I want us to build a battery multirotor for crop spraying. Our buyers are spray contractors and larger farms, served through farm dealers, with small wet or hilly fields where a tractor can't go. Plan on 200 a year. It sells at about 24,000 dollars, so parts and assembly have to stay under 9,000.

It carries 30 L and hovers for 0.13 h fully loaded, drawing no more than 8.2 kW, because a field generator recharges one set of packs while the other flies. Use the 44.4 V, 16 Ah packs the dealers already stock: 86 x 168 x 198 mm, 4.2 kg, socket on top. Use as many as you need, but two people lift the thing, so 40 kg at most with packs in and no liquid. It has to spray at least 4 L/min through the common 110 degree flat fan tips in quarter-turn caps. It should hold its height over the crop and notice a tree ahead or behind. If a motor quits under full load, it must still come down under control.

It takes off from a 3.2 m round pad. For the road it stands in a trailer bay 1,120 mm square and 1,700 mm high, and one person should get it ready without tools. It lives in rain, dust and spray chemicals and gets hosed down every evening. Whatever sticks out will be caught by hands and branches, so allow 50 N sideways on it. Dealers do the repairs, so whatever holds the liquid, the motors and the electronics must come off with hand tools.

The designer's answer:

**What 66 kg in the air asks for**

I budget 36.2 kg with packs. With 30 kg of water that makes 66.2 kg, or 649 N of lift. Three cases size the aircraft: hover with full tanks, one motor dead, and full thrust on one arm.

Two packs hold 2 x 44.4 V x 16 Ah = 1,421 Wh, and 0.13 h at 8.2 kW takes 1,066 Wh. One pack would last 0.087 h. A third would bring the mass to 40.4 kg, over the limit.

**Rotor count, folding and tanks**

| Choice | Option | Outcome |
|---|---|---|
| Rotors | Six, alternating | With one dead, balance stops the opposite rotor. Four carry 649 / 4 = 162 N each, with nothing left to steer with one way. Rejected. |
| | **Eight, alternating** | 81 N each in hover. With one dead, the busiest needs about 115 N. |
| Folding | Sideways | A 910 mm arm turned 90 degrees leaves its rotor √(150² + 910²) = 922 mm from the centre, far outside the bay. |
| | Downward | The arm's axis is 516 mm above ground, so a 910 mm arm can't hang. |
| | **Upward, 80 degrees** | About 920 mm square and 1,470 mm high. |
| Liquid | One 30 L tank | A free surface about 670 mm long surges fore and aft, and the mould is twice the size. |
| | **Two alike, back to back** | One small mould. A 10 mm hose joins the sumps. |

Eight 762 mm propellers stand on a 1,060 mm radius. Neighbours are 2 x 1,060 x sin 22.5° = 811 mm apart, which leaves 49 mm between discs. The swept circle is 2,882 mm.

**Lift against motor**

The ideal power of these discs is about 690 W each at 81 N, or 5.5 kW in all. The 8.2 kW limit therefore asks 67% from blades, motors and controllers together. That is tight, so weight matters everywhere.

I estimate 2.9 N m a rotor in hover and 5.5 N m at 150 N. The 81 x 20 outrunner gives 3.5 N m continuously and 5.7 N m at peak, and drives the propeller directly. Eight times 150 N is 1.85 times the full weight. With a motor dead, 115 N takes about 4.1 N m, above the continuous rating, so that case is for landing only.

Two 6901 bearings carry each rotor. The blades pivot so that they fold along the arm.

**An arm that folds but has no play**

At 150 N the arm tube sees 150 N x 778 mm = 117 N m where the root's spigot ends. A 35 x 32 mm tube has a section modulus of 1,268 mm³, so the stress is 92 MPa. Carbon should suit that, but the supplier's bending strength for this tube is still needed to show it. An aluminium tube of the same size would add about 1.3 kg over eight arms and some 240 W in hover.

A plain pin or latch at the root would rattle: 0.1 mm of play 46 mm from the pivot becomes 2 mm at the rotor. So a hand-turned sleeve on an M42 x 1.5 thread draws its 10 degree cone onto the bracket's nose. Cone and pivot carry the moment as a couple of about 3 kN. Raised, the same sleeve screws onto a catch on the upper plate, so no tool or loose pin is needed.

Disc springs on the pivot give about 4.5 N m of friction. Stator, magnets and controller alone weigh 5 N m on a level arm, so it is held by hand on the way down. If it slips, it falls on whoever stands outside it or shuts on fingers at the bracket, so before release the pivot must be made stiff enough to hold the whole arm at any angle. That need is missed, and the model has nothing for it yet. The whole arm weighs about 14 N m when level, three times the friction. Tightening the springs that far, to 5.6 kN, would put about 40 MPa on the nylon washers, and they would creep. A larger friction face or a gas spring at the bracket has to be worked out. With friction alone, raising the arm would then take about 31 N at the rotor.

**A hub that spreads the arm's pull**

Each bracket stands between two 3 mm plates whose middles are 53 mm apart. The moment of 136 N m becomes 2.6 kN in each plate, or about 640 N a screw. The power board lies between the plates inside a foam wall. The avionics sit on a deck above, under a gasketed lid. The board comes out through a hatch once the deck is off.

**Tanks and packs**

Packs hang left and right of the tanks in low-sided cages. Each lifts 72 mm and slides outward. Four rods clamp the tanks between rails. They leave to the rear once the rods, the lower rails and the rear crossbar, on four screws, are off.

**From sump to tip**

Liquid runs through a shut-off valve, strainer and tee to two flowmeters, two 3.8 L/min pumps and a split manifold, then to eight arms with two tips each. The 6 mm hoses run outside the arms with a loop at each fold. Sixteen size 01 tips pass about 6 L/min at 2.8 bar.

**Leads across the fold**

Two power leads and one signal lead cross each pivot, enter a window in the root and run inside the tube to the controller, where they unplug. Hover takes 185 A, or 23 A an arm, through plugs rated at 30 A. At full thrust an arm takes 60 A. That would leave a 60 A fuse nothing in hand, so each plus lead has one of 80 A, soldered to the power board beside its plug.

**What 200 a year allows**

Brackets, motor seats and clamps repeat enough to pay for extrusion dies. The 9,000 dollar limit decides for that over milling them from solid. Sheet, tube and bar parts need little tooling.

| Pieces | Material | Process and what it asks |
|---|---|---|
| Hub plates, deck | phenolic laminate | routed; flat, with rounded inside corners |
| Root brackets, motor seats, clamps | 6061-T6 | sawn from extrusions, then milled or drilled; one constant section |
| Arm roots | 7075-T6 | turned, then milled |
| Arm tubes | carbon fibre | bought cut and drilled |
| Blades | PA6-GF30 | injection moulded, one tool a hand |
| Leg hoops, skids | 6061-T6 | bent in the T4 temper, aged after welding to recover strength |
| Cages | 5052-H32 | laser cut and folded |
| Tanks | HDPE | rotationally moulded; 400 a year don't pay for a blow mould |
| Lid; panels | ASA | thermoformed; injection moulded |
| Sensor brackets | PA12 | printed from powder; no tool for two shapes at 400 a year each |

**Order of assembly and service**

1. Board, spacers, foam wall and finished arms go onto the lower plate.
2. Upper plate, catches and avionics deck close the hub.
3. Landing frame, cages, upper rails, front crossbar and pump unit hang below.
4. Tanks come in from the rear, then the rear crossbar, sensors, panels and lid.
5. Propellers and packs go on last.

A motor leaves its seat with four screws, and its leads unplug at the controller.

**Check against the brief**

| Target | Verdict |
|---|---|
| 30 L | To be tested by filling; I estimate 15.8 L a tank |
| 0.13 h at 8.2 kW | To be tested; the energy is there, the 67% is not proven. If a rotor on the bench falls short, blades or motor must change |
| Dealers' packs | Two, in parallel. Fit met: 86 x 168 mm in a cage 90 x 170 mm inside. Current not shown: each must give 92 A in hover and 240 A at full thrust, so the dealers must be asked for the rating |
| 40 kg | Met on the mass budget: 36.2 kg |
| One motor dead | To be tested; 115 N needed, 150 N available |
| 3.2 m pad | Met: 2,882 mm |
| Trailer bay | Met: about 920 mm square, 1,470 mm high, blades folded inward |
| One person, no tools | Missed until the pivots hold the arms at any angle; sleeves and blades work by hand, which is to be tested |
| 4 L/min, standard tips | Met on ratings: about 6 L/min |
| Height and obstacles | To be tested; one radar looks down, one ahead, one behind |
| 50 N knock | To be tested, above all on the lid, the printed brackets, the plastic nozzle fittings and the strip that carries strainer and flowmeters. A mast sees about 50 MPa |
| Rain, dust, chemicals, hose | To be tested |
| Repair with hand tools | Met: screws, clamps and plugs; the avionics also sit on adhesive pads. Lamps, camera and satellite antennas are glued, and come off with the arm, panel or mast that carries them |
| 9,000 dollars | Not costed; the single tank mould, shared extrusions and stock tube serve it, but parts and assembly must be priced before release |

Weak spots that stay open:
- Peak motor torque has only 4% in hand, on an estimate. It has to be measured with nearly empty packs, and a stronger motor chosen if it isn't enough.
- The leads from the packs to the power board have no fuses and rely on the packs' protection boards. Each plus lead needs a fuse close to its pack plug, which isn't in the model yet. The pack plugs are the only hard isolation. A short in one arm could burn its leads, or make both boards cut out and drop the aircraft, which is why each arm has its own fuse. Before release these fuses must be tested with the packs, to carry full thrust and to blow first. A blown one is replaced with the power board.
- The fan tips lie across their own arms, so their directions differ round the aircraft and the spray pattern needs a field trial. If it is uneven, the nozzle fittings must be redrawn to set all fans across the flight path.

design.py (build123d, millimetres) builds the pieces and their assembly, and ends with product, the parts list, where each made piece names the folder of its shop programs. Its other words: bodies: what moves as one, the first standing still; joins: how the copies of a body hold; joints: a tree, each at 0 in the pose drawn; stops: copies that meet at the end of a range; cables: drawn only; order: each copy with the way it comes from, and how far; show: about six seconds of the product at work; carries: the load of its use; yearly: how many are made in a year; spec: the ratings, loads, sizes and flows of such a product; drives: what moves each axis; tools: tool points with their payload; balances: it walks, flies, swims or balances; tolerances: datums, sizes and fits that matter, by piece. Part 1 of 4:

FILE: design.py
"""Eight-rotor 30 L crop spraying drone with arms that fold upward."""
import functools
import math

from build123d import *


# ---------------------------------------------------------------- layout
ROTOR_R = 1060
ARM_Z = 516
ARM_STEP = 45
ARM_ANGLES = [ARM_STEP / 2 + ARM_STEP * k for k in range(8)]
PANEL_ANGLES = [ARM_STEP * k for k in range(8)]
PIVOT_R = 150  # the fold's pivot, inside the bracket's channel
FOLD = 80  # raised so far, the aircraft stands within 1120 x 1120
CLEAR = {3: 3.4, 4: 4.5}  # clearance holes
PITCH = {3: 0.5, 4: 0.7, 5: 0.8, 6: 1, 8: 1.25, 12: 1.75}
NUT = {4: (7, 3.2, 5), 5: (8, 4.7, 6.2), 6: (10, 5.2, 7)}  # ISO 10511: flats, hexagon, height
COUNTERSINK = 9  # for ISO 10642 M4
NYLON_T = 1.6

# ---------------------------------------------------------------- root bracket, from the pivot
BRACKET_LOW, BRACKET_HIGH = -27, 23
CHANNEL, CHANNEL_WALL = 28.4, 4.5
CHEEK_STOCK, CHEEK_LOW, CHEEK_RUNOUT = 0.5, -11, 8  # the channel is extruded narrow, and milled to size where neck and washers lie
BRACKET_W = 50
BRACKET_FRONT, FRONT_T = 38, 10
BRACKET_PITCH = 39  # square screw pattern
BRACKET_REAR_X = -16
BRACKET_HOLES = [(BRACKET_REAR_X + i * BRACKET_PITCH, s * BRACKET_PITCH / 2) for s in (1, -1) for i in (0, 1)]
BRACKET_TAP, BRACKET_HOLE_D = 11, 4.2  # close holes in the plates: each screw bears 640 N in shear at peak thrust
NOSE_END, NOSE_TIP_D, NOSE_TAPER = 52, 42.4, 10  # the lock sleeve is drawn onto this cone, which takes the play out of nose, thread and pivot
PIVOT_D, PIVOT_L, PIVOT_THREAD, PIVOT_THREAD_L = 8, 40, 6, 11  # ISO 7379: both cheeks and the root bear on the ground shoulder
PIVOT_SPRING_H, NUT_WASHER_T, NUT_FLANGE_T = 1.9, 1.6, 1.1  # two nested disc springs, 2.15 high when free, press with 1800 N
CATCH_T, CATCH_RIM, CATCH_FACE_X, CATCH_POST_D = 4, 5.3, -3, 49  # the raised arm lies in the catch's saddle, and its sleeve screws down over the catch's cone
WING_IN, WING_T = 35, 9

# ---------------------------------------------------------------- hub
PLATE_T = 3
LOWER_TOP = ARM_Z + BRACKET_LOW
UPPER_BOTTOM = ARM_Z + BRACKET_HIGH
UPPER_TOP = UPPER_BOTTOM + PLATE_T
HUB_FLAT = 184  # centre to the face of a panel
FOLD_SLOT, FOLD_SLOT_R = 29.2, 153  # the raised arm stays clear of the plate
SPACER_D, SPACER_L, SPACER_R, SPACER_TAP = 7.938, BRACKET_HIGH - BRACKET_LOW, 101, 11  # between the plates
HATCH_FLAT, HATCH_CORNER, DECK_FLAT = 78, 6, 107.5  # the avionics' deck lifts off, and the board comes out through the hatch under it
DECK_TOP = UPPER_TOP + PLATE_T
LID_POSTS, LID_POST_L = [(sx * 42, sy * 42) for sx in (1, -1) for sy in (1, -1)], 47
HARNESS_R, HARNESS_D = 132, 26  # cable ways in both plates
CENTRE_WINDOW = 64
DECK_WAYS, DECK_WAY_D = [(sx * 78, sy * 32) for sx in (1, -1) for sy in (1, -1)], 22
BOARD_W, BOARD_CORNER, BOARD_T, BOARD_POST_L = 150, 44, 2, 10  # distribution board
BOARD_HOLES, BOARD_HOLE_D = [(68, 0), (0, 68), (-68, 0), (0, -68)], 3.2
BOARD_Z = LOWER_TOP + BOARD_POST_L
SOCKET_R, XT60_PITCH, XT60_HOLE, PACK_PAD, PACK_HOLE = 62, 7.2, 4.5, 13, 5.5
FUSE_R, FUSE_SIZE = 48, (12, 8, 5)  # one for each arm's plus lead, between the pack pads and its socket
FIVE_VOLT_SOCKET, PUMP_SOCKET = (46, 0), (-34.5, -6)
PACK_LEAD_D, PUMP_LEAD_D, POWER_LEAD_D, SIGNAL_LEAD_D = 8, 6, 4, 3
BAY_R, BAY_T, BAY_H = 105, 4, SPACER_L + 1  # a foam wall round the spacers, squeezed between the plates, keeps water from the board and the deck
BAY_LEAD_STEP, BAY_LEAD_Z = 4, ARM_Z + 9
BAY_PORTS = {"pump": (308, 515, PUMP_LEAD_D), "receiver": (232, 515, SIGNAL_LEAD_D),  # angle, height, diameter
             "front leg": (323, 508, SIGNAL_LEAD_D), "rear leg": (37, 508, SIGNAL_LEAD_D), "whip": (323, 520, SIGNAL_LEAD_D)}  # these three on both sides
PANEL_T, PANEL_GAP, PANEL_H, PANEL_RISE, PANEL_BACK = 2, 0.4, 62, 15, 120
PANEL_DRAFT, PANEL_SIDE_DRAFT = 0.6, 2
PANEL_SCREW_Y, PANEL_SCREW_Z, PANEL_PORT_D = 40, 512, 6.5
LID_T, LID_FOOT = 2.3, 2.7  # formed from 3 mm sheet
LID_Z = UPPER_TOP + LID_FOOT
LID_TOP = DECK_TOP + LID_POST_L + LID_T
LID_ROWS = [(0, 116), (21, 113), (LID_TOP - LID_Z, 64)]  # height, centre to flat
LID_RADIUS, LID_PORT_Z = 8, 10
GASKET_W, GASKET_T = 8, 4
MAST_X, MAST_TOP = 39, 752
MAST_PLATE_L, MAST_PLATE_W, MAST_PLATE_T = 104, 40, 3.04  # spreads a knock on a mast over the lid
RUBBER_GRIP = 0.4  # a bush or seal is so much larger than its seat
PUCK_D, PUCK_H, HEAD_H = 48, 10, 14

# ---------------------------------------------------------------- arm, from the pivot
TUBE_D, TUBE_BORE = 35, 32
ROOT_TAIL, NECK_D, COLLAR_X, TUBE_X, SPIGOT_END = -12, 28.2, 56, 74, 132
LOCK_THREAD, LOCK_PITCH, RELIEF_W = 42, 1.5, 3.15  # M42 x 1.5 on the collar
SPIGOT_D, ROOT_BORE, SPIGOT_BORE = 31.8, 16, 25
ROOT_BORE_X, ROOT_FILLET = 13, 1.5
ROOT_NECK_FILLET = 2  # the flight moment passes from collar to neck here, just clear of the bracket's nose
TUBE_START = TUBE_X + ROOT_FILLET  # epoxy on a glass scrim fills this gap and parts the carbon from the anodised spigot
DRAIN_D, ROOT_DRAIN_X, TUBE_DRAIN_R = 3, 16, 1015
ROOT_FLATS, FLATS_END, FLATS_R = CHANNEL - 2 * NYLON_T, 9, 6.5
WINDOW_X, WINDOW_W, LINER_T, LINER_LOW = (9, 35), 15, 1.2, 3  # the leads leave here, over a rubber liner
SEAL_X, SEAL_D, SEAL_L, SEAL_WAYS = 46, 17.5, 8, [(-3.2, -2), (3.2, -2), (0, 3.6)]  # a slit insert shuts the bore round plus, minus and signal
BOLT_SLEEVE_D, BOLT_SLEEVE_L = 7, 24  # keeps the leads off the cross bolt's thread
SLEEVE_X, SLEEVE_END, SLEEVE_D, SLEEVE_TIP_D, SLEEVE_STEP = 40, 87, 50, 43, 80
LOCK_TURNS, SOCKET_L, TAKE_UP = 10, 14, 1.5  # seated on its cone, the sleeve has so much travel left for wear
BRAKE_Z, BRAKE_CORD, BRAKE_GROOVE_D = 41, 2, 38.3  # an O-ring 35 x 2, squeezed 17% on the tube, keeps the sleeve from shaking loose
CROSS_BOLT_X = SLEEVE_END + LOCK_TURNS * LOCK_PITCH + 4.1  # its nut stops the sleeve on its thread
TUBE_END = 1095  # from the centre, like the next three
CLIP_RS = (450, 688)
ESC_R = 960
LEAD_HOLE_R, LEAD_HOLE_D = 926, 15
LEAD_BUSH_BORE, LEAD_BUSH_Z, LEAD_BUSH_L = 12.5, 14, 7  # keeps the leads off the carbon's edge
CLIP_W, CLIP_WALL, CLIP_EYE, CLIP_SLIT, CLIP_LUG, CLIP_SCREW_X = 6, 2.5, 7, 1.5, 4, 23.5
CLIP_EYE_Y = -(TUBE_D / 2 + CLIP_WALL + CLIP_EYE / 2)

# ---------------------------------------------------------------- pod, from where motor and arm axes cross
SPLIT = 0.4  # each half of a clamp stops short by this, so that it squeezes
SEAT_L, SEAT_D, DECK_Z, DECK_T, DECK_W, WEB_W = 70, 42, 25, 4, 65, 29
LUG_W, LUG_T, CAP_LUG_T, LUG_GAP, LUG_R = 56, 7, 6.5, 42, 3.3
SEAT_HOLES = [(sx * 28, sy * 23.8) for sx in (1, -1) for sy in (1, -1)]
PAD_W, PAD_Z = 26, -26
MOTOR_HOLE_R, MOTOR_HOLE_ANGLES = 30, (67.5, 112.5, 247.5, 292.5)
BASE_D, BASE_T, COLUMN_D, SHOULDER_D = 76, 7, 32, 38
PILOT_D, PILOT_H, PILOT_DEPTH = 28, 1.5, 2  # centres the motor on its seat
POD_PIN_D, POD_PIN_L = 4, 8  # stands in the seat and enters the tube, which sets the rotor upright
VENTS, VENT_W, VENT_DEPTH, VENT_R = 8, 13, 4.5, 26
SPOKES, SPOKE_W, BELL_WINDOW_RS = 6, 8, (23.5, 39.5)  # the bell's spokes draw air through the vents and between the coils
STATOR_D, STATOR_Z, STATOR_H = 81, 35, 20  # a stock 8120 stator
BEARING_BORE, BEARING_D, BEARING_W = 12, 24, 6  # 6901
BEARING_ZS = (29, 50)
BEARING_SEAT, BEARING_JOURNAL = BEARING_D - 0.01, BEARING_BORE - 0.01  # M7 and g6: the shaft slides in, and its end screw clamps the inner rings on their spacer
RACE_SPACER_D, RACE_SPACER_BORE, RACE_SPACER_L = 15, 12.1, BEARING_ZS[1] - BEARING_ZS[0] - BEARING_W
RACE_BAND = 0.015  # spacer and shoulders match within the bearings' end play, so that the end screw doesn't load the balls
RACE_FACE_R = (RACE_SPACER_BORE + RACE_SPACER_D) / 4
COLUMN_TOP, COLUMN_BORE = BEARING_ZS[1] + BEARING_W, 21
RING_D, RING_BORE, RING_Z = 88, 85, 34
BELL_Z, BELL_RIM_Z, BELL_TOP, BELL_D, BELL_BOSS_D, BELL_HUB_D = 59, 61, 63, 88.5, 42, 15.5
SHAFT_HEAD_D, SHAFT_HEAD_T, SHAFT_FOOT, SHAFT_TAP, SHAFT_WASHER_T = 14, 2, BEARING_ZS[0] + 0.3, 10, 1.2
PROP_HOLES = [(sx * 9, sy * 13) for sx in (1, -1) for sy in (1, -1)]
HUB_D, HUB_EAR_T, HUB_T, BAR_W, BAR_T, BLADE_X = 41, 3, 8.5, 20, 3.04, 30
PROP_R, PROP_PITCH, BLADE_T, BLADE_ROOT_D, BLADE_EDGE = 381, 229, 6, 28, 0.8
BLADE_CAMBER = 0.06  # of the chord: 81 N at 2850 rpm and 2.9 N m in hover, 150 N at 3850 rpm and 5.5 N m
BUSH_D, BUSH_BORE, BLADE_WASHER_T = 10, 6.1, 2  # the blade turns on a bush
WAVE_D, WAVE_T, WAVE_FREE, WAVE_GAP = 19, 0.5, 2, 1.2  # 0.7 off solid, the wave washer presses with 95 N: 0.3 N m of friction, three times the blade's weight
BUSH_L = WAVE_GAP + 2 * BLADE_WASHER_T + BLADE_T
BLADE_Z = BELL_TOP + HUB_T + WAVE_GAP + BLADE_WASHER_T + BLADE_T / 2
BLADE_ROWS = [  # radius, chord, thickness, share of the full pitch angle and camber
    (37, 22, 5.7, 0), (48, 23, 5.7, 0), (62, 30, 5.5, 0.25), (80, 44, 5, 0.7), (105, 58, 4.6, 1), (135, 66, 4.4, 1), (175, 66, 4.1, 1),
    (220, 61, 3.7, 1), (265, 55, 3.2, 1), (305, 48, 2.8, 1), (340, 40, 2.4, 1), (365, 31, 2, 1), (PROP_R - 0.3, 17, 1.6, 1)]
ROTOR_PHASES = [100, 80, 100, 80, 115, 128, 52, 160]
ESC_L, ESC_W, ESC_Z, ESC_H = 102, 50, 24, 19
PLUG_L, PLUG_DEPTH, BULLET_D, SIGNAL_PLUG_D = 14, 12, 6, 5  # the arm's leads plug into the controller; each plug passes the bush, the cross bolt and the root
BULLET_Y, SIGNAL_PLUG_X = 3.7, 4.5  # from the lead hole's middle
PHASE_PLUG_W, PHASE_PLUG_H, PHASE_Z, PHASE_PITCH = 20, 8, 30, 4.2
TRAY_Z, TRAY_CHANNEL, TRAY_WEB, TRAY_NOSE = 11, 35, 1.8, 13  # the nose runs on to the motor seat, under the phase leads
STRAP_L, STRAP_T, STRAP_EAR_Z = 34, 2, -6
ESC_HOLES = [(sx * 11, sy * 21.4) for sx in (1, -1) for sy in (1, -1)]

# ---------------------------------------------------------------- nozzles
STEM_D, STEM_WALL, STEM_L = 14.287, 1.1, 62
VALVE_SPIGOT_D, VALVE_SPIGOT_L, STEM_PIN = 12, 16, 8  # the valve's solid spigot is pinned in the stem, which stays dry
FOOT_D, FOOT_T, FOOT_SOCKET_D, FOOT_H, FOOT_FLOOR, FOOT_HOLE_X, FOOT_BORE = 33, 4, 18, 12, 2, 12.3, 8
BOOM_Z = -109
BOOM_D, BOOM_WALL, BOOM_BEND_R, BOOM_DROOP = 12.7, 1.6, 60, 13  # 1/2 inch tube
BOOM_START, BOOM_KNEE, NOZZLE_Y = 7, 52, 90
NOZZLE_Z = BOOM_Z - (NOZZLE_Y - BOOM_KNEE) * math.tan(math.radians(BOOM_DROOP))
PUSH_FIT = 0.09  # how much a fitting grips its tube
NOZZLE_SEAT = 5  # the boom ends this far from the nozzle's axis
FITTING_D, FITTING_DEPTH = 17, 13
KEY_D, KEY_L, KEY_X, KEY_AT, NOTCH_W = 2, 14, 6.6, 9, 2.381  # outside each O-ring a pin lies in a notch of the boom: it holds the boom in and sets the nozzle's aim

# ---------------------------------------------------------------- landing frame
LEG_D, LEG_WALL, BAR_D, BAR_WALL = 22.225, 1.5, 15.875, 1.5
HOOP_BEND_R, SKID_BEND_R = 45, 55
HOOP_VENT_D = 3  # lets the air out of the frame as it is welded; it faces down, in the dry under the hub
CLAMP_W, CLAMP_H, CLAMP_L, CLAMP_CORNER = 46, 14, 24, 1
HOOP_Z = LOWER_TOP - PLATE_T - CLAMP_H
SIN, COS = math.sin(math.radians(ARM_STEP / 2)), math.cos(math.radians(ARM_STEP / 2))
CLAMP_HOLES = [(sx * BRACKET_PITCH / 2 * SIN, sy * BRACKET_PITCH / 2 * COS) for sx in (1, -1) for sy in (1, -1)]
CLAMP_SCREWS = [(0, y) for _, y in CLAMP_HOLES[:2]]
BRACKET_MID_R, BRACKET_FRONT_R = PIVOT_R + BRACKET_REAR_X + BRACKET_PITCH / 2, PIVOT_R + BRACKET_REAR_X + BRACKET_PITCH
HOOP_CLAMP_X, HOOP_Y = BRACKET_MID_R * SIN + BRACKET_PITCH / 2 * COS, BRACKET_MID_R * COS - BRACKET_PITCH / 2 * SIN
POST_CLAMP_X, POST_Y = BRACKET_FRONT_R * COS, BRACKET_FRONT_R * SIN
HOOP_X, LEG_X, LEG_Y, KNEE_Z, SEAM_Z, CROSSBAR_Z = 209, 282, 310, 208, 310, 175
TEE_REACH, TEE_H, TEE_WALL, TEE_T, TEE_SCREW_X = 38, 30, 2, 11, 17
TEE_CLEAR, TEE_TAPPED = (TEE_SCREW_X, 11.3), (TEE_SCREW_X, -11.3)
CROSSBAR_END = LEG_X - TEE_SCREW_X - 4  # the screws lie between leg and bar, so that the tee squeezes both
POST_X, POST_LEAN, POST_L = 221, 2.5, 280
CAGE_W, CAGE_L, CAGE_H, CAGE_T, CAGE_DROP = 94, 174, 100, 1.9, 267
CAGE_BOLT_ZS, CAGE_SIDE_H = (22, 60), 74  # the long walls are lower: the pack slides out between the end walls, 30 short of the arms
CAGE_EAR_L, CAGE_EAR_LOW, CAGE_EAR_OUT = 30, 10, CAGE_T + 0.2  # an ear of each end wall laps behind the inner wall, on its studs, so that the end walls carry the floor
STUD_D, CRUSH_D, CRUSH_WALL, CRUSH_HOLE, CRUSH_L = 5, 7.938, 1.3, 8.1, 22.1  # a sleeve in the post takes each cage nut's pull
BELT_Y, BELT_W, BELT_T = 38, 20, 1.2  # a strap holds each pack down
BATTERY_W, BATTERY_L, BATTERY_H = 86, 168, 198  # 12 cells, 16 Ah
PACK_SOCKET_X, PACK_SOCKET, PACK_POLE, PACK_PLUG_H = -22, (36, 16, 12), 9, 30  # plus lies at the socket's bevelled end

# ---------------------------------------------------------------- tank: corners (x, y, z) of two lumps, which the round grows outward
TANK_ROUND, TANK_BLEND, TANK_WALL = 16, 10, 3  # two like tanks stand back to back
TANK_LEVELS = {"shoulder": [(419, 149, -19, -176), (350, 176, -17, -176), (314, 153, -18, -168)], "belly": [(330, 109, -22, -180), (236, 107, -24, -140)]}  # z, half width, back, side
TANK_CHEEK_X, TANK_CHEEK = 50, 0.4
TANK_SUMP = [(34, -30, 168), (34, -70, 168)]
TANK_SPOUT = [(58, -150, 400), (30, -262, 294)]
TANK_SPOUT_TOP = [(58, -190), (58, -288), (28, -320)]
TANK_FLOOR, LEDGE_Z = TANK_SUMP[0][2] - TANK_ROUND, TANK_LEVELS["shoulder"][2][0] - TANK_ROUND
RIB_X, RIB_W, RIB_Y, RIB_Z, RIB_BLEND = 22, 19, -303, 274, 2
NECK_Y, NECK_Z, NECK_TILT = -260, 431, 15
BOSS_D, BOSS_H, MOUTH_D = 112, 14, 90
FILLER_D, FILLER_H, FILLER_THREAD, FILLER_PITCH, FILLER_SHOULDER, FILLER_BORE = 122, 40, 116, 3, 27, 98
DRIVE_Z, DRIVE_D, DRIVE_DEPTH = 7, 4, 4  # blind holes for the driver that spin-welds the neck
CAP_D, CAP_H, CAP_T, CAP_RIBS, CAP_RIB, CAP_BOSS = 126, 17, 3, 16, 2, 2
CAP_SEAL_T, CAP_SQUEEZE, CAP_VENT_D = 3, 1, 8  # closed-cell foam, squeezed a third by 150 N or 3 N m
TIE_MOUNT_X, TIE_MOUNT_Z = 100, 402
OUTLET_Y, OUTLET_D = -50, 18  # in the sump
OUTLET_REACH, OUTLET_DROP, COCK_L, COCK_SHUT = 20, 14, 34, 90  # the front valve shuts off the strainer and pumps, the rear one drains both tanks
TANK_TOP = TANK_LEVELS["shoulder"][0][0] + TANK_ROUND
HANGER_X, HANGER_D, HANGER_SEAT, HANGER_TAP = 144, 9.525, 9.8, 14
HANGER_SLOT, SLOT_FLARE, SLOT_ROUND = 11.5, 8, 6  # each rod lies in a slot that opens to the side, so that its core is hot all along and lets go as the tank shrinks
RAIL_L, RAIL_W, RAIL_T = 340, 19.05, 6.35  # the rods clamp both tanks between two rails a side, which take the pitching moment to both hoops
RAIL_TOP, BEARER_Z = TANK_TOP + RAIL_T, LEDGE_Z - RAIL_T
HANGER_Z = BEARER_Z + 1
HANGER_L = RAIL_TOP - 1.5 - HANGER_Z  # a little short, so that the knob draws the tank against the upper rail
HANGER_W, HANGER_EAR, HANGER_CROWN, HANGER_STUD_TAP, HANGER_STUD_OUT = 12.7, 9, 2.2, 13, 13.5  # block and cap clamp round the hoop, which has no holes
KNOB_D, KNOB_L, KNOB_STUD, KNOB_WASHER_D, KNOB_WASHER_T = 12.7, 60, 14, 18, 1.6

# ---------------------------------------------------------------- pump unit on the front crossbar
PUMP_PLATE_W, PUMP_PLATE_T, PUMP_PLATE_LOW, PUMP_PLATE_HIGH, TAB_W, TAB_LOW = 128, 3.42, 141, 203, 70, 127
PLATE_FRONT = -LEG_Y + BAR_D / 2
PLATE_BACK = PLATE_FRONT + PUMP_PLATE_T
PLATE_SLOT_X, PLATE_SLOT_ZS, PLATE_SLOT = 56, (147, 197), (8, 3.5)
SADDLE_X, SADDLE_L, SADDLE_W, SADDLE_EAR, SADDLE_D = 50, 27, 35, 1.1, 21
SADDLE_HOLES = [(sx * 8.7, sz * 13.5) for sx in (1, -1) for sz in (1, -1)]
PUMP_X, PUMP_Z, PUMP_W, PUMP_H, PUMP_L = 32, 159, 58, 42, 104
MOUNT_D, MOUNT_L, MOUNT_STUD, MOUNT_TAP = 12, 10, 6, 6  # each pump stands on four rubber mounts
PUMP_HOLES = [(sx * 13, sz * 11) for sx in (1, -1) for sz in (1, -1)]
MANIFOLD_L, MANIFOLD_W, MANIFOLD_H, MANIFOLD_Z = 120, 34, 22, 194  # behind the plate
MANIFOLD_PORTS = [(sy * 5.5, sz * 5.5) for sy in (1, -1) for sz in (1, -1)]
MANIFOLD_INLET_X, MANIFOLD_SCREW_X, MANIFOLD_SCREW_Z, MANIFOLD_TAP = 42, 24, -4, 10
PURGE_X, PURGE_D, PURGE_H, PURGE_SCREWS, PURGE_TAP = 8, 3, 19, [(0, 11), (0, -11)], 7
STRIP_W, STRIP_ROOT_W, STRIP_T, STRIP_Z, STRIP_TOP, STRIP_Y, STRIP_LOW = 28, 48, 3.04, 121, 139.5, -130, 70
STRIP_SCREW_X, STRIP_SCREW_Z, METER_Z = 7.5, 134.5, 78
TEE_Y, STRAINER_Y, METER_X = -280, -215, 32
RADAR_Z, RADAR_X, RADAR_SIZE = 143, 74, (68, 22, 40)
SENSOR_Z, SENSOR_REACH, SENSOR_DROP, SENSOR_RISE = 145, 58, 40, 21
RECEIVER_Z = 372

DOWN = (Align.CENTER, Align.CENTER, Align.MAX)
UP = (Align.CENTER, Align.CENTER, Align.MIN)


# ================================================================ sketches and features that many pieces use
def tan(degrees):
    return math.tan(math.radians(degrees))


def polar(r, degrees):
    return r * math.cos(math.radians(degrees)), r * math.sin(math.radians(degrees))


def facing(origin, way, x_dir=None):
    """A place whose z points along way."""
    return Plane(origin, x_dir=x_dir, z_dir=way).location


def outline(corners):
    """A face through (x, y) or (x, y, radius) corners."""
    face = Face(Wire.make_polygon([c[:2] for c in corners]))
    for c in corners:
        if len(c) > 2:
            face = face.fillet_2d(c[2], [min(face.vertices(), key=lambda v: math.dist((v.X, v.Y), c[:2]))])
    return face if face.normal_at().Z > 0 else -face


def both_sides(half):
    """Corners of the half at +x, followed by their mirror image."""
    return half + [(-c[0], *c[1:]) for c in half[::-1] if c[0]]


def half_section(corners):
    """(radius, z) corners as a face to revolve about Z."""
    return Plane.XZ * outline(corners)


def ring_section(bore, outside, z0, z1):
    return half_section([(bore / 2, z0), (outside / 2, z0), (outside / 2, z1), (bore / 2, z1)])


def drilled(d, depth):
    """A hole that runs down from each place."""
    Cylinder(d / 2, depth, align=DOWN, mode=Mode.SUBTRACT)


def tapped(d, depth):
    """A blind coarse thread that runs down from each place, drilled three pitches deeper."""
    drilled(d, depth)
    drilled(core_d(d), depth + 3 * PITCH[d])


def countersunk(d):
    """A clearance hole that runs down from each place, for a flush head."""
    CounterSinkHole(CLEAR[d] / 2, COUNTERSINK / 2, counter_sink_angle=90)


def keyed_outline(length, width):
    """A plug's section, with two corners bevelled at its +x end."""
    x, y, key = length / 2, width / 2, 0.3 * width
    return outline([(-x, -y), (x - key, -y), (x, key - y), (x, y - key), (x - key, y), (-x, y)])


def core_d(d):
    return round(d - PITCH[d] + 0.01, 1)


def bent_tube(corners, radius, d, wall):
    with BuildPart() as tube:
        with BuildLine() as path:
            FilletPolyline(*corners, radius=radius)
        with BuildSketch(Plane(corners[0], z_dir=Vector(corners[1]) - Vector(corners[0]))):
            Circle(d / 2)
            Circle(d / 2 - wall, mode=Mode.SUBTRACT)
        sweep(path=path.wire())
    return tube.part


def straight_tube(d, wall, length):
    with BuildPart() as tube:
        revolve(ring_section(d - 2 * wall, d, 0, length), Axis.Z)
    return tube.part


# ================================================================ hub
def on_arms(points):
    """Points given from a pivot, at all eight arms."""
    return [tuple((Rot(0, 0, a) * Pos(PIVOT_R + x, y)).position)[:2] for a in ARM_ANGLES for x, y in points]


def plate_outline(flat):
    """Eight flats behind the panels, and eight ends at the brackets."""
    end = PIVOT_R + BRACKET_FRONT
    half = (flat - end * COS) / SIN
    return outline([(x, y, 3) for x, y in on_arms([(BRACKET_FRONT, -half), (BRACKET_FRONT, half)])])


SPACERS = [polar(SPACER_R, a) for a in PANEL_ANGLES]
HARNESS_WAYS = [polar(HARNESS_R, a) for a in PANEL_ANGLES[1::2]]


def make_lower_plate():
    with BuildPart() as plate:
        extrude(plate_outline(HUB_FLAT), PLATE_T)
        with Locations(*on_arms(BRACKET_HOLES)):
            Hole(BRACKET_HOLE_D / 2)
        with Locations(*SPACERS):
            Hole(CLEAR[4] / 2)
        with Locations(*BOARD_HOLES):
            Hole(CLEAR[3] / 2)
        with Locations(*HARNESS_WAYS):
            Hole(HARNESS_D / 2)
        Hole(CENTRE_WINDOW / 2)
    return plate.part


def octagon(flat, corner):
    return outline([(*polar(flat / COS, a), corner) for a in ARM_ANGLES])


def make_upper_plate():
    with BuildPart() as plate:
        with BuildSketch():
            add(plate_outline(HUB_FLAT - PANEL_T - 1))
            with PolarLocations(FOLD_SLOT_R + 30, 8, ARM_ANGLES[0]):
                SlotCenterToCenter(60, FOLD_SLOT, mode=Mode.SUBTRACT)
            add(octagon(HATCH_FLAT, HATCH_CORNER), mode=Mode.SUBTRACT)
        extrude(amount=PLATE_T)
        with Locations(*on_arms(BRACKET_HOLES)):
            Hole(BRACKET_HOLE_D / 2)
        with Locations(*SPACERS):
            Hole(CLEAR[4] / 2)
        with Locations(*[polar(HARNESS_R + 20, a) for a in PANEL_ANGLES]):
            Hole(HARNESS_D / 2)
        with Locations(*DECK_WAYS):
            Hole(DECK_WAY_D / 2)
    return plate.part


def make_avionics_deck():
    with BuildPart() as deck:
        extrude(octagon(DECK_FLAT, HATCH_CORNER), PLATE_T)
        with Locations(*SPACERS, *LID_POSTS):
            Hole(CLEAR[4] / 2)
        with Locations(*DECK_WAYS):
            Hole(DECK_WAY_D / 2)
    return deck.part


def panel_point(along, behind=0):
    """A point on the inside of the panel beside a bracket, from that bracket's pivot."""
    depth = HUB_FLAT - PANEL_T - (UPPER_BOTTOM - LOWER_TOP) * tan(PANEL_DRAFT) - behind
    return depth * COS + along * SIN - PIVOT_R, depth * SIN - along * COS


CHANNEL_END = BRACKET_FRONT - FRONT_T
NOSE_SLOT_X = CHANNEL_END - CHEEK_RUNOUT - 0.5  # the nose's slot runs on into the milled cheeks


def bracket_profile():
    """The extruded section: two cheeks with screw bosses, the front block with a wing for each panel, and stock for the nose."""
    inner, cheek, side, boss = CHANNEL / 2 - CHEEK_STOCK, CHANNEL / 2 + CHANNEL_WALL, BRACKET_W / 2, (BRACKET_PITCH - CHANNEL) / 2
    rear, front_boss = BRACKET_REAR_X - boss, BRACKET_REAR_X + BRACKET_PITCH - boss
    root = panel_point((panel_point(0)[1] - side) / COS)
    half = [(NOSE_END + 1, side), root, (*panel_point(WING_IN), 1.5),
            (*panel_point(WING_IN, WING_T), 1.5), (front_boss - 3, cheek, 2), (BRACKET_REAR_X + boss + 1, cheek, 2), (BRACKET_REAR_X + boss - 1, side, 3),
            (rear, side, 4), (rear, inner, 3), (CHANNEL_END, inner)]
    return outline(half + [(c[0], -c[1], *c[2:]) for c in half[::-1]])


def milled_channel():
    """What the cutter sweeps between the cheeks, from the open end."""
    half = CHANNEL / 2
    return outline([(-BRACKET_W, -half), (CHANNEL_END, -half, CHEEK_RUNOUT), (CHANNEL_END, half, CHEEK_RUNOUT), (-BRACKET_W, half)])


def cone_r(x):
    """Radius of the locking cone, x from the pivot."""
    return NOSE_TIP_D / 2 + (NOSE_END - x) * tan(NOSE_TAPER)


NOSE_PROFILE = [(cone_r(BRACKET_FRONT), BRACKET_FRONT), (cone_r(NOSE_END - 1), NOSE_END - 1), (cone_r(NOSE_END - 1) - 1, NOSE_END)]
WING_HOLES = [((x, s * y, PANEL_SCREW_Z - ARM_Z), (COS, s * SIN, 0)) for x, y in [panel_point(PANEL_SCREW_Y)] for s in (1, -1)]
WING_TAP = 7


def make_root_bracket():
    with BuildPart() as bracket:
        extrude(Pos(0, 0, BRACKET_LOW) * bracket_profile(), BRACKET_HIGH - BRACKET_LOW)
        split(bisect_by=Plane.YZ.offset(BRACKET_FRONT), keep=Keep.BOTTOM)
        revolve(outline([(x, r) for r, x in [(0, BRACKET_FRONT), *NOSE_PROFILE, (0, NOSE_END)]]), Axis.X)
        extrude(Pos(0, 0, CHEEK_LOW) * milled_channel(), BRACKET_HIGH - CHEEK_LOW, mode=Mode.SUBTRACT)
        with BuildSketch(Plane.YZ.offset(NOSE_SLOT_X)):  # the arm's neck drops into this slot
            with Locations((0, BRACKET_HIGH)):
                SlotCenterToCenter(2 * BRACKET_HIGH, CHANNEL, rotation=90)
        extrude(amount=NOSE_END, mode=Mode.SUBTRACT)
        with Locations(Rot(90, 0, 0)):
            Hole(PIVOT_D / 2 + 0.015)
        with Locations(*[facing((x, y, z), (0, 0, z)) for x, y in BRACKET_HOLES for z in (BRACKET_LOW, BRACKET_HIGH)]):
            tapped(4, BRACKET_TAP)
        with Locations(*[facing(*hole) for hole in WING_HOLES]):
            tapped(4, WING_TAP)
    return bracket.part


RAISED = Rot(0, -FOLD, 0)
CATCH_Z = BRACKET_HIGH + PLATE_T


def catch_foot():
    with BuildSketch() as sketch:
        with Locations((BRACKET_REAR_X + BRACKET_PITCH / 2, 0)):
            RectangleRounded(BRACKET_PITCH + 2 * CATCH_RIM, BRACKET_PITCH + 2 * CATCH_RIM, 4)
    return sketch.sketch


def catch_post():
    with BuildSketch() as sketch:
        with Locations((polar(BRACKET_FRONT, FOLD)[0], 0)):
            Circle(CATCH_POST_D / 2)
        split(bisect_by=Plane.YZ.offset(CATCH_FACE_X), keep=Keep.BOTTOM)
    return sketch.sketch


def make_fold_catch():
    turned_off = [(0, NOSE_END), *NOSE_PROFILE[::-1], (BRACKET_W, BRACKET_FRONT), (BRACKET_W, 2 * NOSE_END), (0, 2 * NOSE_END)]
    with BuildPart() as catch:  # the bracket's four upper screws hold it on the plate
        extrude(Pos(0, 0, CATCH_Z) * catch_foot(), CATCH_T)
        extrude(Pos(0, 0, CATCH_Z) * catch_post(), NOSE_END)
        revolve(RAISED * outline([(x, r) for r, x in turned_off]), Axis.X.located(RAISED), mode=Mode.SUBTRACT)
        with BuildSketch(Plane(RAISED * Plane.YZ.location)):  # saddle for the arm's neck
            with Locations((0, -BRACKET_W / 2)):
                SlotCenterToCenter(BRACKET_W, CHANNEL, rotation=90)
        extrude(amount=2 * NOSE_END, mode=Mode.SUBTRACT)
        with Locations(*BRACKET_HOLES):
            Hole(BRACKET_HOLE_D / 2, NOSE_END)
    return catch.part


def bay_holes():
    """Angle, height and diameter of every lead that passes the bay's wall."""
    arms = [(a + side * BAY_LEAD_STEP, BAY_LEAD_Z, POWER_LEAD_D if side else SIGNAL_LEAD_D) for a in ARM_ANGLES for side in (-1, 0, 1)]
    left = [((180 - a) % 360, z, d) for a, z, d in (BAY_PORTS[name] for name in ("front leg", "rear leg", "whip"))]
    return arms + left + list(BAY_PORTS.values())


def make_bay_wall():
    with BuildPart() as wall:  # closed-cell foam, its ends glued together; it closes on each lead, which is laid in through a knife cut from above
        revolve(ring_section(2 * BAY_R, 2 * (BAY_R + BAY_T), 0, BAY_H), Axis.Z)
        for angle, z, d in bay_holes():
            with Locations(facing((*polar(BAY_R + BAY_T + 1, angle), z - LOWER_TOP), (*polar(1, angle), 0))):
                drilled(d, BAY_T + 2)
    return wall.part


def post_profile(d, length):
    return [(d / 2 - 0.4, 0), (d / 2, 0.4), (d / 2, length - 0.4), (d / 2 - 0.4, length)]


def tapped_rod(d, length, thread_d, depth):
    with BuildPart() as rod:
        revolve(half_section([(0, 0), *post_profile(d, length), (0, length)]), Axis.Z)
        with Locations(Pos(0, 0, length), Rot(180, 0, 0)):
            tapped(thread_d, depth)
    return rod.part


def make_spacer():
    return tapped_rod(SPACER_D, SPACER_L, 4, SPACER_TAP)


def make_lid_post():
    return tapped_rod(SPACER_D, LID_POST_L, 4, SPACER_TAP)


def panel_block(inset=0, below=0):
    """The wedge between two brackets, from the lower plate up; inset by a wall, it is the room inside."""
    face, edge = HUB_FLAT - inset, (BRACKET_W / 2 + PANEL_GAP + inset) / COS
    slope = PANEL_RISE / (HUB_FLAT - PANEL_BACK)
    back = PANEL_BACK - 5 * bool(inset)

    def corner(x0, lean, top):
        z = (PANEL_H - inset * math.hypot(1, slope) + (HUB_FLAT - x0) * slope) / (1 + lean * slope) if top else -below
        x = x0 + lean * z
        return x, x * tan(ARM_STEP / 2) - edge - z * tan(PANEL_SIDE_DRAFT), z

    half = [corner(x0, lean, top) for x0, lean in ((face, -tan(PANEL_DRAFT)), (back - 2, tan(PANEL_SIDE_DRAFT))) for top in (False, True)]
    with BuildPart() as block:
        ConvexPolyhedron([(x, s * y, z) for x, y, z in half for s in (1, -1)], align=None)
        fillet([e for e in block.edges() if min(v.Z for v in e.vertices()) > 1 and e.center().X > PANEL_BACK + 10], 3.5 - inset)
    return block.part


PANEL_HOLES = [(-PANEL_SCREW_Y, CLEAR[4]), (0, PANEL_PORT_D), (PANEL_SCREW_Y, CLEAR[4])]


def panel_moulding():
    skirt = UPPER_TOP + PANEL_GAP - LOWER_TOP
    with BuildPart() as panel:
        add(panel_block())
        add(panel_block(PANEL_T, 1), mode=Mode.SUBTRACT)
        inside = HUB_FLAT - PANEL_T  # the side walls end above the upper plate
        extrude(Plane.XZ * outline([(0, -1), (inside + tan(PANEL_DRAFT), -1), (inside - skirt * tan(PANEL_DRAFT), skirt), (0, skirt)]), 60, both=True, mode=Mode.SUBTRACT)
    return panel.part


def make_hub_panel():
    with BuildPart() as panel:
        add(panel_moulding())
        for y, d in PANEL_HOLES:
            with Locations(facing((HUB_FLAT, y, PANEL_SCREW_Z - LOWER_TOP), (1, 0, 0))):
                drilled(d, 2 * PANEL_T)
    return panel.part


def lid_block(inset=0, below=0):
    """The lid's outer body, or with inset the room inside it."""
    (z0, r0), (z1, r1), (z2, r2) = LID_ROWS
    rows = [(z0 - 20, r0 + 20 * (r0 - r1) / (z1 - z0)), (z1, r1), (z2, r2)]
    with BuildPart() as block:
        ConvexPolyhedron([(*polar(r / COS, a), z) for z, r in rows for a in ARM_ANGLES], align=None)
        offset(amount=-LID_RADIUS, kind=Kind.INTERSECTION)
        offset(amount=LID_RADIUS - inset)
        split(bisect_by=Plane.XY.offset(-below))
    return block.part


MAST_HOLES = [(sx * MAST_X, sy * FOOT_HOLE_X) for sx in (1, -1) for sy in (1, -1)]
LID_HOLES = [(p, CLEAR[4]) for p in LID_POSTS] + [(p, CLEAR[3]) for p in MAST_HOLES] + [((s * MAST_X, 0), FOOT_BORE) for s in (1, -1)]


def make_lid():
    with BuildPart() as lid:
        add(lid_block())
        add(lid_block(LID_T, 1), mode=Mode.SUBTRACT)
        for point, d in LID_HOLES:
            with Locations(point):
                Hole(d / 2)
        with Locations(facing((0, -LID_ROWS[0][1], LID_PORT_Z), (0, -1, 0))):  # camera lead
            drilled(FOOT_BORE, 8)
    return lid.part


def mast_plate_outline():
    with BuildSketch() as sketch:
        RectangleRounded(MAST_PLATE_L, MAST_PLATE_W, 6)
        with GridLocations(2 * MAST_X, 0, 2, 1):
            Circle(FOOT_BORE / 2, mode=Mode.SUBTRACT)
    return sketch.sketch


def make_mast_plate():
    with BuildPart() as plate:
        extrude(mast_plate_outline(), MAST_PLATE_T)
        with Locations(*MAST_HOLES):
            Hole(1.5)
    return plate.part


def gasket_outline():
    with BuildSketch() as sketch:
        RegularPolygon(LID_ROWS[0][1] + 1, 8, major_radius=False, rotation=ARM_ANGLES[0])
        RegularPolygon(LID_ROWS[0][1] + 1 - GASKET_W, 8, major_radius=False, rotation=ARM_ANGLES[0], mode=Mode.SUBTRACT)
        fillet(sketch.vertices(), 5)
    return sketch.sketch


def make_lid_gasket():
    with BuildPart() as gasket:  # the lid's rim sinks a third into it
        extrude(gasket_outline(), GASKET_T)
    return gasket.part


def board_corners():
    w, c = BOARD_W / 2, BOARD_W / 2 - BOARD_CORNER
    return [(w, -c), (w, c), (c, w), (-c, w), (-w, c), (-w, -c), (-c, -w), (c, -w)]


def make_power_board():
    with BuildPart() as board:
        extrude(outline(board_corners()), BOARD_T)
        with Locations(*BOARD_HOLES):
            Hole(BOARD_HOLE_D / 2)
        with Locations(*on_arms([(SOCKET_R - PIVOT_R, s * XT60_PITCH / 2) for s in (1, -1)])):
            Hole(XT60_HOLE / 2)
        with GridLocations(2 * PACK_PAD, 2 * PACK_PAD, 2, 2):
            Hole(PACK_HOLE / 2)
    return board.part


def foot_profile():
    outside = [(FOOT_D / 2, 0), (FOOT_D / 2, FOOT_T - 0.5), (FOOT_D / 2 - 0.5, FOOT_T), (FOOT_SOCKET_D / 2, FOOT_T), (FOOT_SOCKET_D / 2, FOOT_H - 0.5), (FOOT_SOCKET_D / 2 - 0.5, FOOT_H)]
    return outside, [(7.6, FOOT_H), (7.2, FOOT_H - 0.4), (7.2, FOOT_FLOOR), (FOOT_BORE / 2, FOOT_FLOOR), (FOOT_BORE / 2, 0)]


def make_stem_foot():
    with BuildPart() as foot:
        revolve(half_section(sum(foot_profile(), [])), Axis.Z)
        with Locations((FOOT_HOLE_X, 0), (-FOOT_HOLE_X, 0)):
            Hole(CLEAR[3] / 2)
    return foot.part


HEAD_Z = MAST_TOP - PUCK_H - HEAD_H
HEAD_SOCKET = 9
MAST_L = HEAD_Z + HEAD_SOCKET - LID_TOP - FOOT_FLOOR


def make_mast_tube():
    return straight_tube(STEM_D, STEM_WALL, MAST_L)


def head_profile():
    outside = [(8.5, 0), (10.5, HEAD_H - 3), (19, HEAD_H - 2), (19, HEAD_H)]
    return outside, [(FOOT_BORE / 2, HEAD_H), (FOOT_BORE / 2, HEAD_SOCKET), (7.2, HEAD_SOCKET), (7.2, 0.4), (7.6, 0)]


def make_mast_head():
    with BuildPart() as head:
        revolve(half_section(sum(head_profile(), [])), Axis.Z)
    return head.part


# ================================================================ arm
def root_profile():
    """Outside of the arm root as (radius, x), from the tail to the spigot's end."""
    return [(NECK_D / 2 - 2.5, ROOT_TAIL), (NECK_D / 2, ROOT_TAIL + 2.5), (NECK_D / 2, COLLAR_X, ROOT_NECK_FILLET), (LOCK_THREAD / 2 - 1, COLLAR_X), (LOCK_THREAD / 2, COLLAR_X + 1),
            (LOCK_THREAD / 2, TUBE_X - 1), (LOCK_THREAD / 2 - 1, TUBE_X), (SPIGOT_D / 2, TUBE_X, ROOT_FILLET), (SPIGOT_D / 2, SPIGOT_END - 1), (SPIGOT_D / 2 - 0.5, SPIGOT_END)]


def root_flat():
    """What is milled off one side of the tail, so that a friction washer lies flat."""
    return outline([(ROOT_TAIL - 20, ROOT_FLATS / 2), (FLATS_END + FLATS_R, ROOT_FLATS / 2, FLATS_R), (FLATS_END + FLATS_R, 40), (ROOT_TAIL - 20, 40)])


def make_arm_root():
    point = tan(31)  # of a 118 degree drill
    bore = [(SPIGOT_BORE / 2, SPIGOT_END), (SPIGOT_BORE / 2, TUBE_X), (ROOT_BORE / 2, TUBE_X - (SPIGOT_BORE - ROOT_BORE) / 2 * point),
            (ROOT_BORE / 2, ROOT_BORE_X), (0, ROOT_BORE_X - ROOT_BORE / 2 * point), (0, ROOT_TAIL)]
    with BuildPart() as root:
        revolve(outline([(x, r, *radius) for r, x, *radius in root_profile() + bore]), Axis.X)
        extrude([root_flat(), root_flat().mirror(Plane.XZ)], NECK_D, both=True, mode=Mode.SUBTRACT)
        with BuildSketch():
            with Locations((sum(WINDOW_X) / 2, 0)):
                SlotOverall(WINDOW_X[1] - WINDOW_X[0], WINDOW_W)
        extrude(amount=NECK_D, mode=Mode.SUBTRACT)
        with Locations(Rot(90, 0, 0)):
            Hole(PIVOT_D / 2 + 0.015)
        with Locations(Pos(CROSS_BOLT_X, 0, 0) * Rot(90, 0, 0)):
            Hole(2.05)
        with Locations((ROOT_DRAIN_X, 0, 0)):
            drilled(DRAIN_D, NECK_D)
    return root.part


def sleeve_profile():
    """Outside and inside of the lock sleeve as (radius, z), z from its mouth."""
    length, step, shoulder = SLEEVE_END - SLEEVE_X, SLEEVE_STEP - SLEEVE_X, TUBE_X + TAKE_UP - SLEEVE_X
    outside = [(SLEEVE_D / 2 - 0.5, 0), (SLEEVE_D / 2, 0.5), (SLEEVE_D / 2, step - 1.5), (SLEEVE_TIP_D / 2, step), (SLEEVE_TIP_D / 2, length - 1), (SLEEVE_TIP_D / 2 - 1, length)]
    guide, relief = TUBE_D / 2 + 0.1, LOCK_THREAD / 2 + 0.1
    cone_end = (cone_r(SLEEVE_X) - relief) / tan(NOSE_TAPER)
    inside = [(guide + 0.4, length), (guide, length - 0.4), (guide, shoulder), (relief, shoulder), (relief, shoulder - RELIEF_W), (LOCK_THREAD / 2, shoulder - RELIEF_W),
              (LOCK_THREAD / 2, SOCKET_L), (relief, SOCKET_L), (relief, cone_end), (cone_r(SLEEVE_X + 0.3), 0.3), (cone_r(SLEEVE_X) + 0.3, 0)]
    return outside, inside


def make_lock_sleeve():
    with BuildPart() as sleeve:  # knurled outside; it runs on the collar's thread, and its greased cone seats on the bracket's nose or on the fold catch
        revolve(half_section(sum(sleeve_profile(), [])), Axis.Z)
        with Locations((0, 0, BRAKE_Z)):
            Cylinder(BRAKE_GROOVE_D / 2, RELIEF_W, mode=Mode.SUBTRACT)
    return sleeve.part


def make_arm_tube():
    with BuildPart() as tube:  # bought cut and drilled; x from the pivot
        with BuildSketch(Plane.YZ.offset(TUBE_START)):
            Circle(TUBE_D / 2)
            Circle(TUBE_BORE / 2, mode=Mode.SUBTRACT)
        extrude(amount=TUBE_END - PIVOT_R - TUBE_START)
        with Locations(Pos(CROSS_BOLT_X, 0, 0) * Rot(90, 0, 0)):
            Hole(2.05)
        with Locations((LEAD_HOLE_R - PIVOT_R, 0, TUBE_D)):
            drilled(LEAD_HOLE_D, TUBE_D)
        with Locations((ROTOR_R - PIVOT_R, 0, TUBE_D)):
            drilled(POD_PIN_D + 0.03, TUBE_D)
        with Locations((TUBE_DRAIN_R - PIVOT_R, 0, 0)):
            drilled(DRAIN_D, TUBE_D)
    return tube.part


def clip_moulding():
    with BuildPart() as clip:
        with BuildSketch():
            Circle(TUBE_D / 2 + CLIP_WALL)
            with Locations((0, CLIP_EYE_Y)):
                Circle(CLIP_EYE / 2 + 2)
                Circle(CLIP_EYE / 2, mode=Mode.SUBTRACT)
            with Locations((CLIP_SCREW_X - 1.5, 0)):
                RectangleRounded(10, 2 * CLIP_LUG + CLIP_SLIT, 1)
                Rectangle(14, CLIP_SLIT, mode=Mode.SUBTRACT)
            Circle(TUBE_D / 2, mode=Mode.SUBTRACT)
        extrude(amount=CLIP_W / 2, both=True)
    return clip.part


def make_hose_clip():
    with BuildPart() as clip:
        add(clip_moulding())
        with Locations(facing((CLIP_SCREW_X, 6, 0), (0, 1, 0))):
            drilled(2.4, 6)
            drilled(1.75, 12)
    return clip.part


# ================================================================ pod
def seat_profile():
    with BuildSketch() as sketch:
        Circle(SEAT_D / 2)
        add(outline(both_sides([(LUG_W / 2, -1), (LUG_W / 2, LUG_T, 1), (WEB_W / 2, LUG_T), (WEB_W / 2, DECK_Z - DECK_T, 2), (DECK_W / 2, DECK_Z - DECK_T, 1), (DECK_W / 2, DECK_Z, 0.5)])))
        Circle(TUBE_D / 2, mode=Mode.SUBTRACT)
        split(bisect_by=Plane.XZ.offset(-SPLIT), keep=Keep.BOTTOM)
    return sketch.sketch


def lug_gap():
    """What is milled out between the two lugs of one side."""
    return outline(both_sides([(LUG_GAP / 2, SEAT_D / 2, LUG_R), (LUG_GAP / 2, LUG_W)]))


MOTOR_HOLES = [polar(MOTOR_HOLE_R, a) for a in MOTOR_HOLE_ANGLES]

def make_motor_seat():
    with BuildPart() as seat:
        extrude(Plane.YZ * seat_profile(), SEAT_L / 2, both=True)
        extrude([lug_gap(), Rot(0, 0, 180) * lug_gap()], LUG_T + 1, mode=Mode.SUBTRACT)
        revolve(ring_section(BASE_D, 2 * BASE_D, DECK_Z - DECK_T - 3, DECK_Z), Axis.Z, mode=Mode.SUBTRACT)  # the deck follows the motor's base
        with Locations(*[(x, y, DECK_Z) for x, y in MOTOR_HOLES]):
            drilled(CLEAR[4], DECK_T)
        with Locations(*[(x, y, LUG_T) for x, y in SEAT_HOLES]):
            drilled(4, LUG_T)
        with Locations((0, 0, DECK_Z)):
            drilled(PILOT_D, PILOT_DEPTH)
            drilled(POD_PIN_D - 0.02, DECK_Z)
    return seat.part


def seat_cap_profile():
    with BuildSketch() as sketch:
        Circle(SEAT_D / 2)
        add(outline(both_sides([(LUG_W / 2, 1), (LUG_W / 2, -CAP_LUG_T, 1), (PAD_W / 2, -CAP_LUG_T), (PAD_W / 2, PAD_Z, 2)])))
        Circle(TUBE_D / 2, mode=Mode.SUBTRACT)
        split(bisect_by=Plane.XZ.offset(SPLIT))
    return sketch.sketch


CAP_PAD_L, CAP_STEP = 48, 4.5


def make_seat_cap():
    with BuildPart() as cap:
        extrude(Plane.YZ * seat_cap_profile(), SEAT_L / 2, both=True)
        extrude([lug_gap(), Rot(0, 0, 180) * lug_gap()], -CAP_LUG_T - 1, mode=Mode.SUBTRACT)
        with Locations(*[(s * (CAP_PAD_L + SEAT_L) / 2, 0, PAD_Z) for s in (1, -1)]):
            Box(SEAT_L, LUG_W, CAP_STEP, align=UP, mode=Mode.SUBTRACT)
        with Locations(*SEAT_HOLES):
            Hole(CLEAR[4] / 2)
        with Locations((FOOT_HOLE_X, 0), (-FOOT_HOLE_X, 0)):
            Hole(1.5)
    return cap.part


def base_profile():
    """Outside and inside of the motor base as (radius, z); the bearings sit against the two shoulders of the bore."""
    top, seat, pilot, foot = DECK_Z + BASE_T, BEARING_SEAT / 2, PILOT_D / 2 - 0.04, DECK_Z - PILOT_H
    outside = [(pilot - 0.4, foot), (pilot, foot + 0.4), (pilot, DECK_Z), (BASE_D / 2 - 0.5, DECK_Z), (BASE_D / 2, DECK_Z + 0.5), (BASE_D / 2, top), (SHOULDER_D / 2, top),
               (SHOULDER_D / 2, STATOR_Z), (COLUMN_D / 2, STATOR_Z), (COLUMN_D / 2, COLUMN_TOP - 0.5), (COLUMN_D / 2 - 0.5, COLUMN_TOP)]
    inside = [(seat + 0.4, COLUMN_TOP), (seat, COLUMN_TOP - 0.4), (seat, BEARING_ZS[1]), (COLUMN_BORE / 2, BEARING_ZS[1]), (COLUMN_BORE / 2, BEARING_ZS[0] + BEARING_W),
              (seat, BEARING_ZS[0] + BEARING_W), (seat, foot + 0.4), (seat + 0.4, foot)]
    return outside, inside


def make_motor_base():
    with BuildPart() as base:
        revolve(half_section(sum(base_profile(), [])), Axis.Z)
        with BuildSketch(Plane.XY.offset(DECK_Z + BASE_T)):  # cooling slots; one carries the phase leads
            with PolarLocations(VENT_R + 10, VENTS):
                SlotCenterToCenter(20, VENT_W)
        extrude(amount=-VENT_DEPTH, mode=Mode.SUBTRACT)
        with Locations(*MOTOR_HOLES):
            Hole(2)
    return base.part


def bell_profile():
    bore, spigot = BEARING_BORE / 2, RING_BORE / 2 - 0.03
    outside = [(BELL_HUB_D / 2, COLUMN_TOP), (BELL_HUB_D / 2, BELL_Z - 1.5), (BELL_BOSS_D / 2, BELL_Z - 1.5), (BELL_BOSS_D / 2 + 1.5, BELL_Z), (spigot - 0.3, BELL_Z), (spigot, BELL_Z + 0.3),
               (spigot, BELL_RIM_Z), (BELL_D / 2, BELL_RIM_Z), (BELL_D / 2, BELL_TOP - 0.8), (BELL_D / 2 - 0.8, BELL_TOP)]
    return outside, [(bore + 0.3, BELL_TOP), (bore, BELL_TOP - 0.3), (bore, COLUMN_TOP)]


def bell_windows():
    with BuildSketch() as sketch:
        Circle(BELL_WINDOW_RS[1])
        Circle(BELL_WINDOW_RS[0], mode=Mode.SUBTRACT)
        with PolarLocations(BELL_D / 4, SPOKES):
            Rectangle(BELL_D / 2, SPOKE_W, mode=Mode.SUBTRACT)
        fillet(sketch.vertices(), 5)
    return sketch.sketch


def make_motor_bell():
    with BuildPart() as bell:
        revolve(half_section(sum(bell_profile(), [])), Axis.Z)
        extrude(bell_windows(), BELL_TOP, mode=Mode.SUBTRACT)
        with Locations(*PROP_HOLES):
            Hole(1.5)
    return bell.part


def shaft_profile():
    """The head carries the thrust and centres the blade hub; under it the shaft is 0.04 tight in the bell."""
    r, tight, head, top = BEARING_JOURNAL / 2, BEARING_BORE / 2 + 0.02, SHAFT_HEAD_D / 2 - 0.02, BELL_TOP + SHAFT_HEAD_T
    return [(r - 0.5, SHAFT_FOOT), (r, SHAFT_FOOT + 0.5), (r, COLUMN_TOP), (tight, COLUMN_TOP + 0.5), (tight, BELL_TOP), (head, BELL_TOP), (head, top - 0.4), (head - 0.4, top)]


def make_motor_shaft():
    with BuildPart() as shaft:
        revolve(half_section([(0, SHAFT_FOOT), *shaft_profile(), (0, BELL_TOP + SHAFT_HEAD_T)]), Axis.Z)
        with Locations(facing((0, 0, SHAFT_FOOT), (0, 0, -1))):
            tapped(5, SHAFT_TAP)
    return shaft.part


def make_bearing_spacer():
    return make_ring(RACE_SPACER_BORE, RACE_SPACER_D, RACE_SPACER_L)


def hub_outline():
    with BuildSketch() as sketch:
        SlotCenterToCenter(2 * BLADE_X, BAR_W)
        Circle(HUB_D / 2)
        fillet(sketch.vertices().filter_by(lambda v: abs(v.X) < HUB_D / 2 and abs(v.Y) > 1), 5)
    return sketch.sketch


def make_blade_hub():
    with BuildPart() as hub:
        extrude(hub_outline(), HUB_EAR_T)
        with BuildSketch():
            SlotCenterToCenter(2 * BLADE_X, BAR_W)
        extrude(amount=HUB_T)
        Hole(SHAFT_HEAD_D / 2)
        with Locations((BLADE_X, 0), (-BLADE_X, 0)):
            Hole(3)
        with Locations(*PROP_HOLES):
            Hole(CLEAR[3] / 2)
    return hub.part


def blade_bar_outline():
    with BuildSketch() as sketch:
        SlotCenterToCenter(2 * BLADE_X, BAR_W)
        with Locations((BLADE_X, 0), (-BLADE_X, 0)):
            Circle(3.15, mode=Mode.SUBTRACT)
    return sketch.sketch


def make_blade_bar():
    with BuildPart() as bar:
        extrude(blade_bar_outline(), BAR_T)
    return bar.part


def make_blade_bush():
    with BuildPart() as bush:  # the screw clamps it solid between hub and bar; it bears the blade's 2100 N
        revolve(half_section([(BUSH_BORE / 2, 0), *post_profile(BUSH_D, BUSH_L), (BUSH_BORE / 2, BUSH_L)]), Axis.Z)
    return bush.part


def blade_chord(row):
    """Leading and trailing edge of a row, from the blade's pivot, for a rotor that turns anticlockwise."""
    r, chord, _, share = row
    angle = share * math.atan(PROP_PITCH / (2 * math.pi * r))
    ahead = 0.5 - 0.12 * share
    return [Vector(r - BLADE_X, s * chord * math.cos(angle), s * chord * math.sin(angle)) for s in (ahead, ahead - 1)]


def blade_section(row):
    """A cambered aerofoil with blunt edges, which becomes symmetric at the root."""
    lead, trail = blade_chord(row)
    _, chord, thick, share = row
    upper, lower = [], []
    for u in (0, 0.06, 0.18, 0.35, 0.55, 0.78, 1):
        swell = math.sin(math.pi * u ** (1 - 0.4 * share)) if 0 < u < 1 else 0
        middle = lead + (trail - lead) * u + Vector(0, 0, BLADE_CAMBER * share * chord * 4 * u * (1 - u))
        half = Vector(0, 0, (BLADE_EDGE + (thick - BLADE_EDGE) * (0.6 * swell + 0.4 * swell ** 0.5)) / 2)
        upper.append(middle + half)
        lower.append(middle - half)
    steps = [0, 0.1, 0.22, 0.38, 0.56, 0.78, 1]
    return Face(Wire([Edge.make_spline(upper, parameters=steps), Edge.make_line(upper[-1], lower[-1]), Edge.make_spline(lower, parameters=steps), Edge.make_line(lower[0], upper[0])]))


@functools.cache
def make_blade_ccw():
    with BuildPart() as blade:
        loft([blade_section(row) for row in BLADE_ROWS])
        Cylinder(BLADE_ROOT_D / 2, BLADE_T)
        Hole(BUSH_D / 2 + 0.12)
    return blade.part


def make_blade_cw():
    with BuildPart() as blade:
        mirror(make_blade_ccw(), Plane.XZ)
    return blade.part


def tray_profile():
    with BuildSketch() as sketch:
        add(outline(both_sides([(ESC_W / 2, TRAY_Z, 1), (ESC_W / 2, ESC_Z, 0.5), (TRAY_CHANNEL / 2, ESC_Z, 0.5), (TRAY_CHANNEL / 2, TRAY_Z + 2)])))
        Circle(TUBE_D / 2 + TRAY_WEB)
        split(bisect_by=Plane.XZ.offset(-TRAY_Z), keep=Keep.BOTTOM)
        Circle(TUBE_D / 2, mode=Mode.SUBTRACT)
    return sketch.sketch


def make_controller_tray():
    with BuildPart() as tray:
        extrude(Plane.YZ.offset(-ESC_L / 2) * tray_profile(), ESC_L + TRAY_NOSE)
        with Locations(*ESC_HOLES):
            Hole(CLEAR[3] / 2)
        with Locations((LEAD_HOLE_R - ESC_R, 0)):
            Hole(LEAD_HOLE_D / 2)
    return tray.part


def strap_profile():
    top = TRAY_Z - 2 * SPLIT
    with BuildSketch() as sketch:
        Circle(TUBE_D / 2 + STRAP_T)
        split(bisect_by=Plane.XZ)
        add(outline(both_sides([(ESC_W / 2, STRAP_EAR_Z, 1), (ESC_W / 2, top, 0.5), (TUBE_D / 2, top, 0.5), (TUBE_D / 2, 0)])))
        Circle(TUBE_D / 2, mode=Mode.SUBTRACT)
    return sketch.sketch


def make_tray_strap():
    with BuildPart() as strap:
        extrude(Plane.YZ * strap_profile(), STRAP_L / 2, both=True)
        with Locations(*ESC_HOLES):
            Hole(CLEAR[3] / 2)
    return strap.part
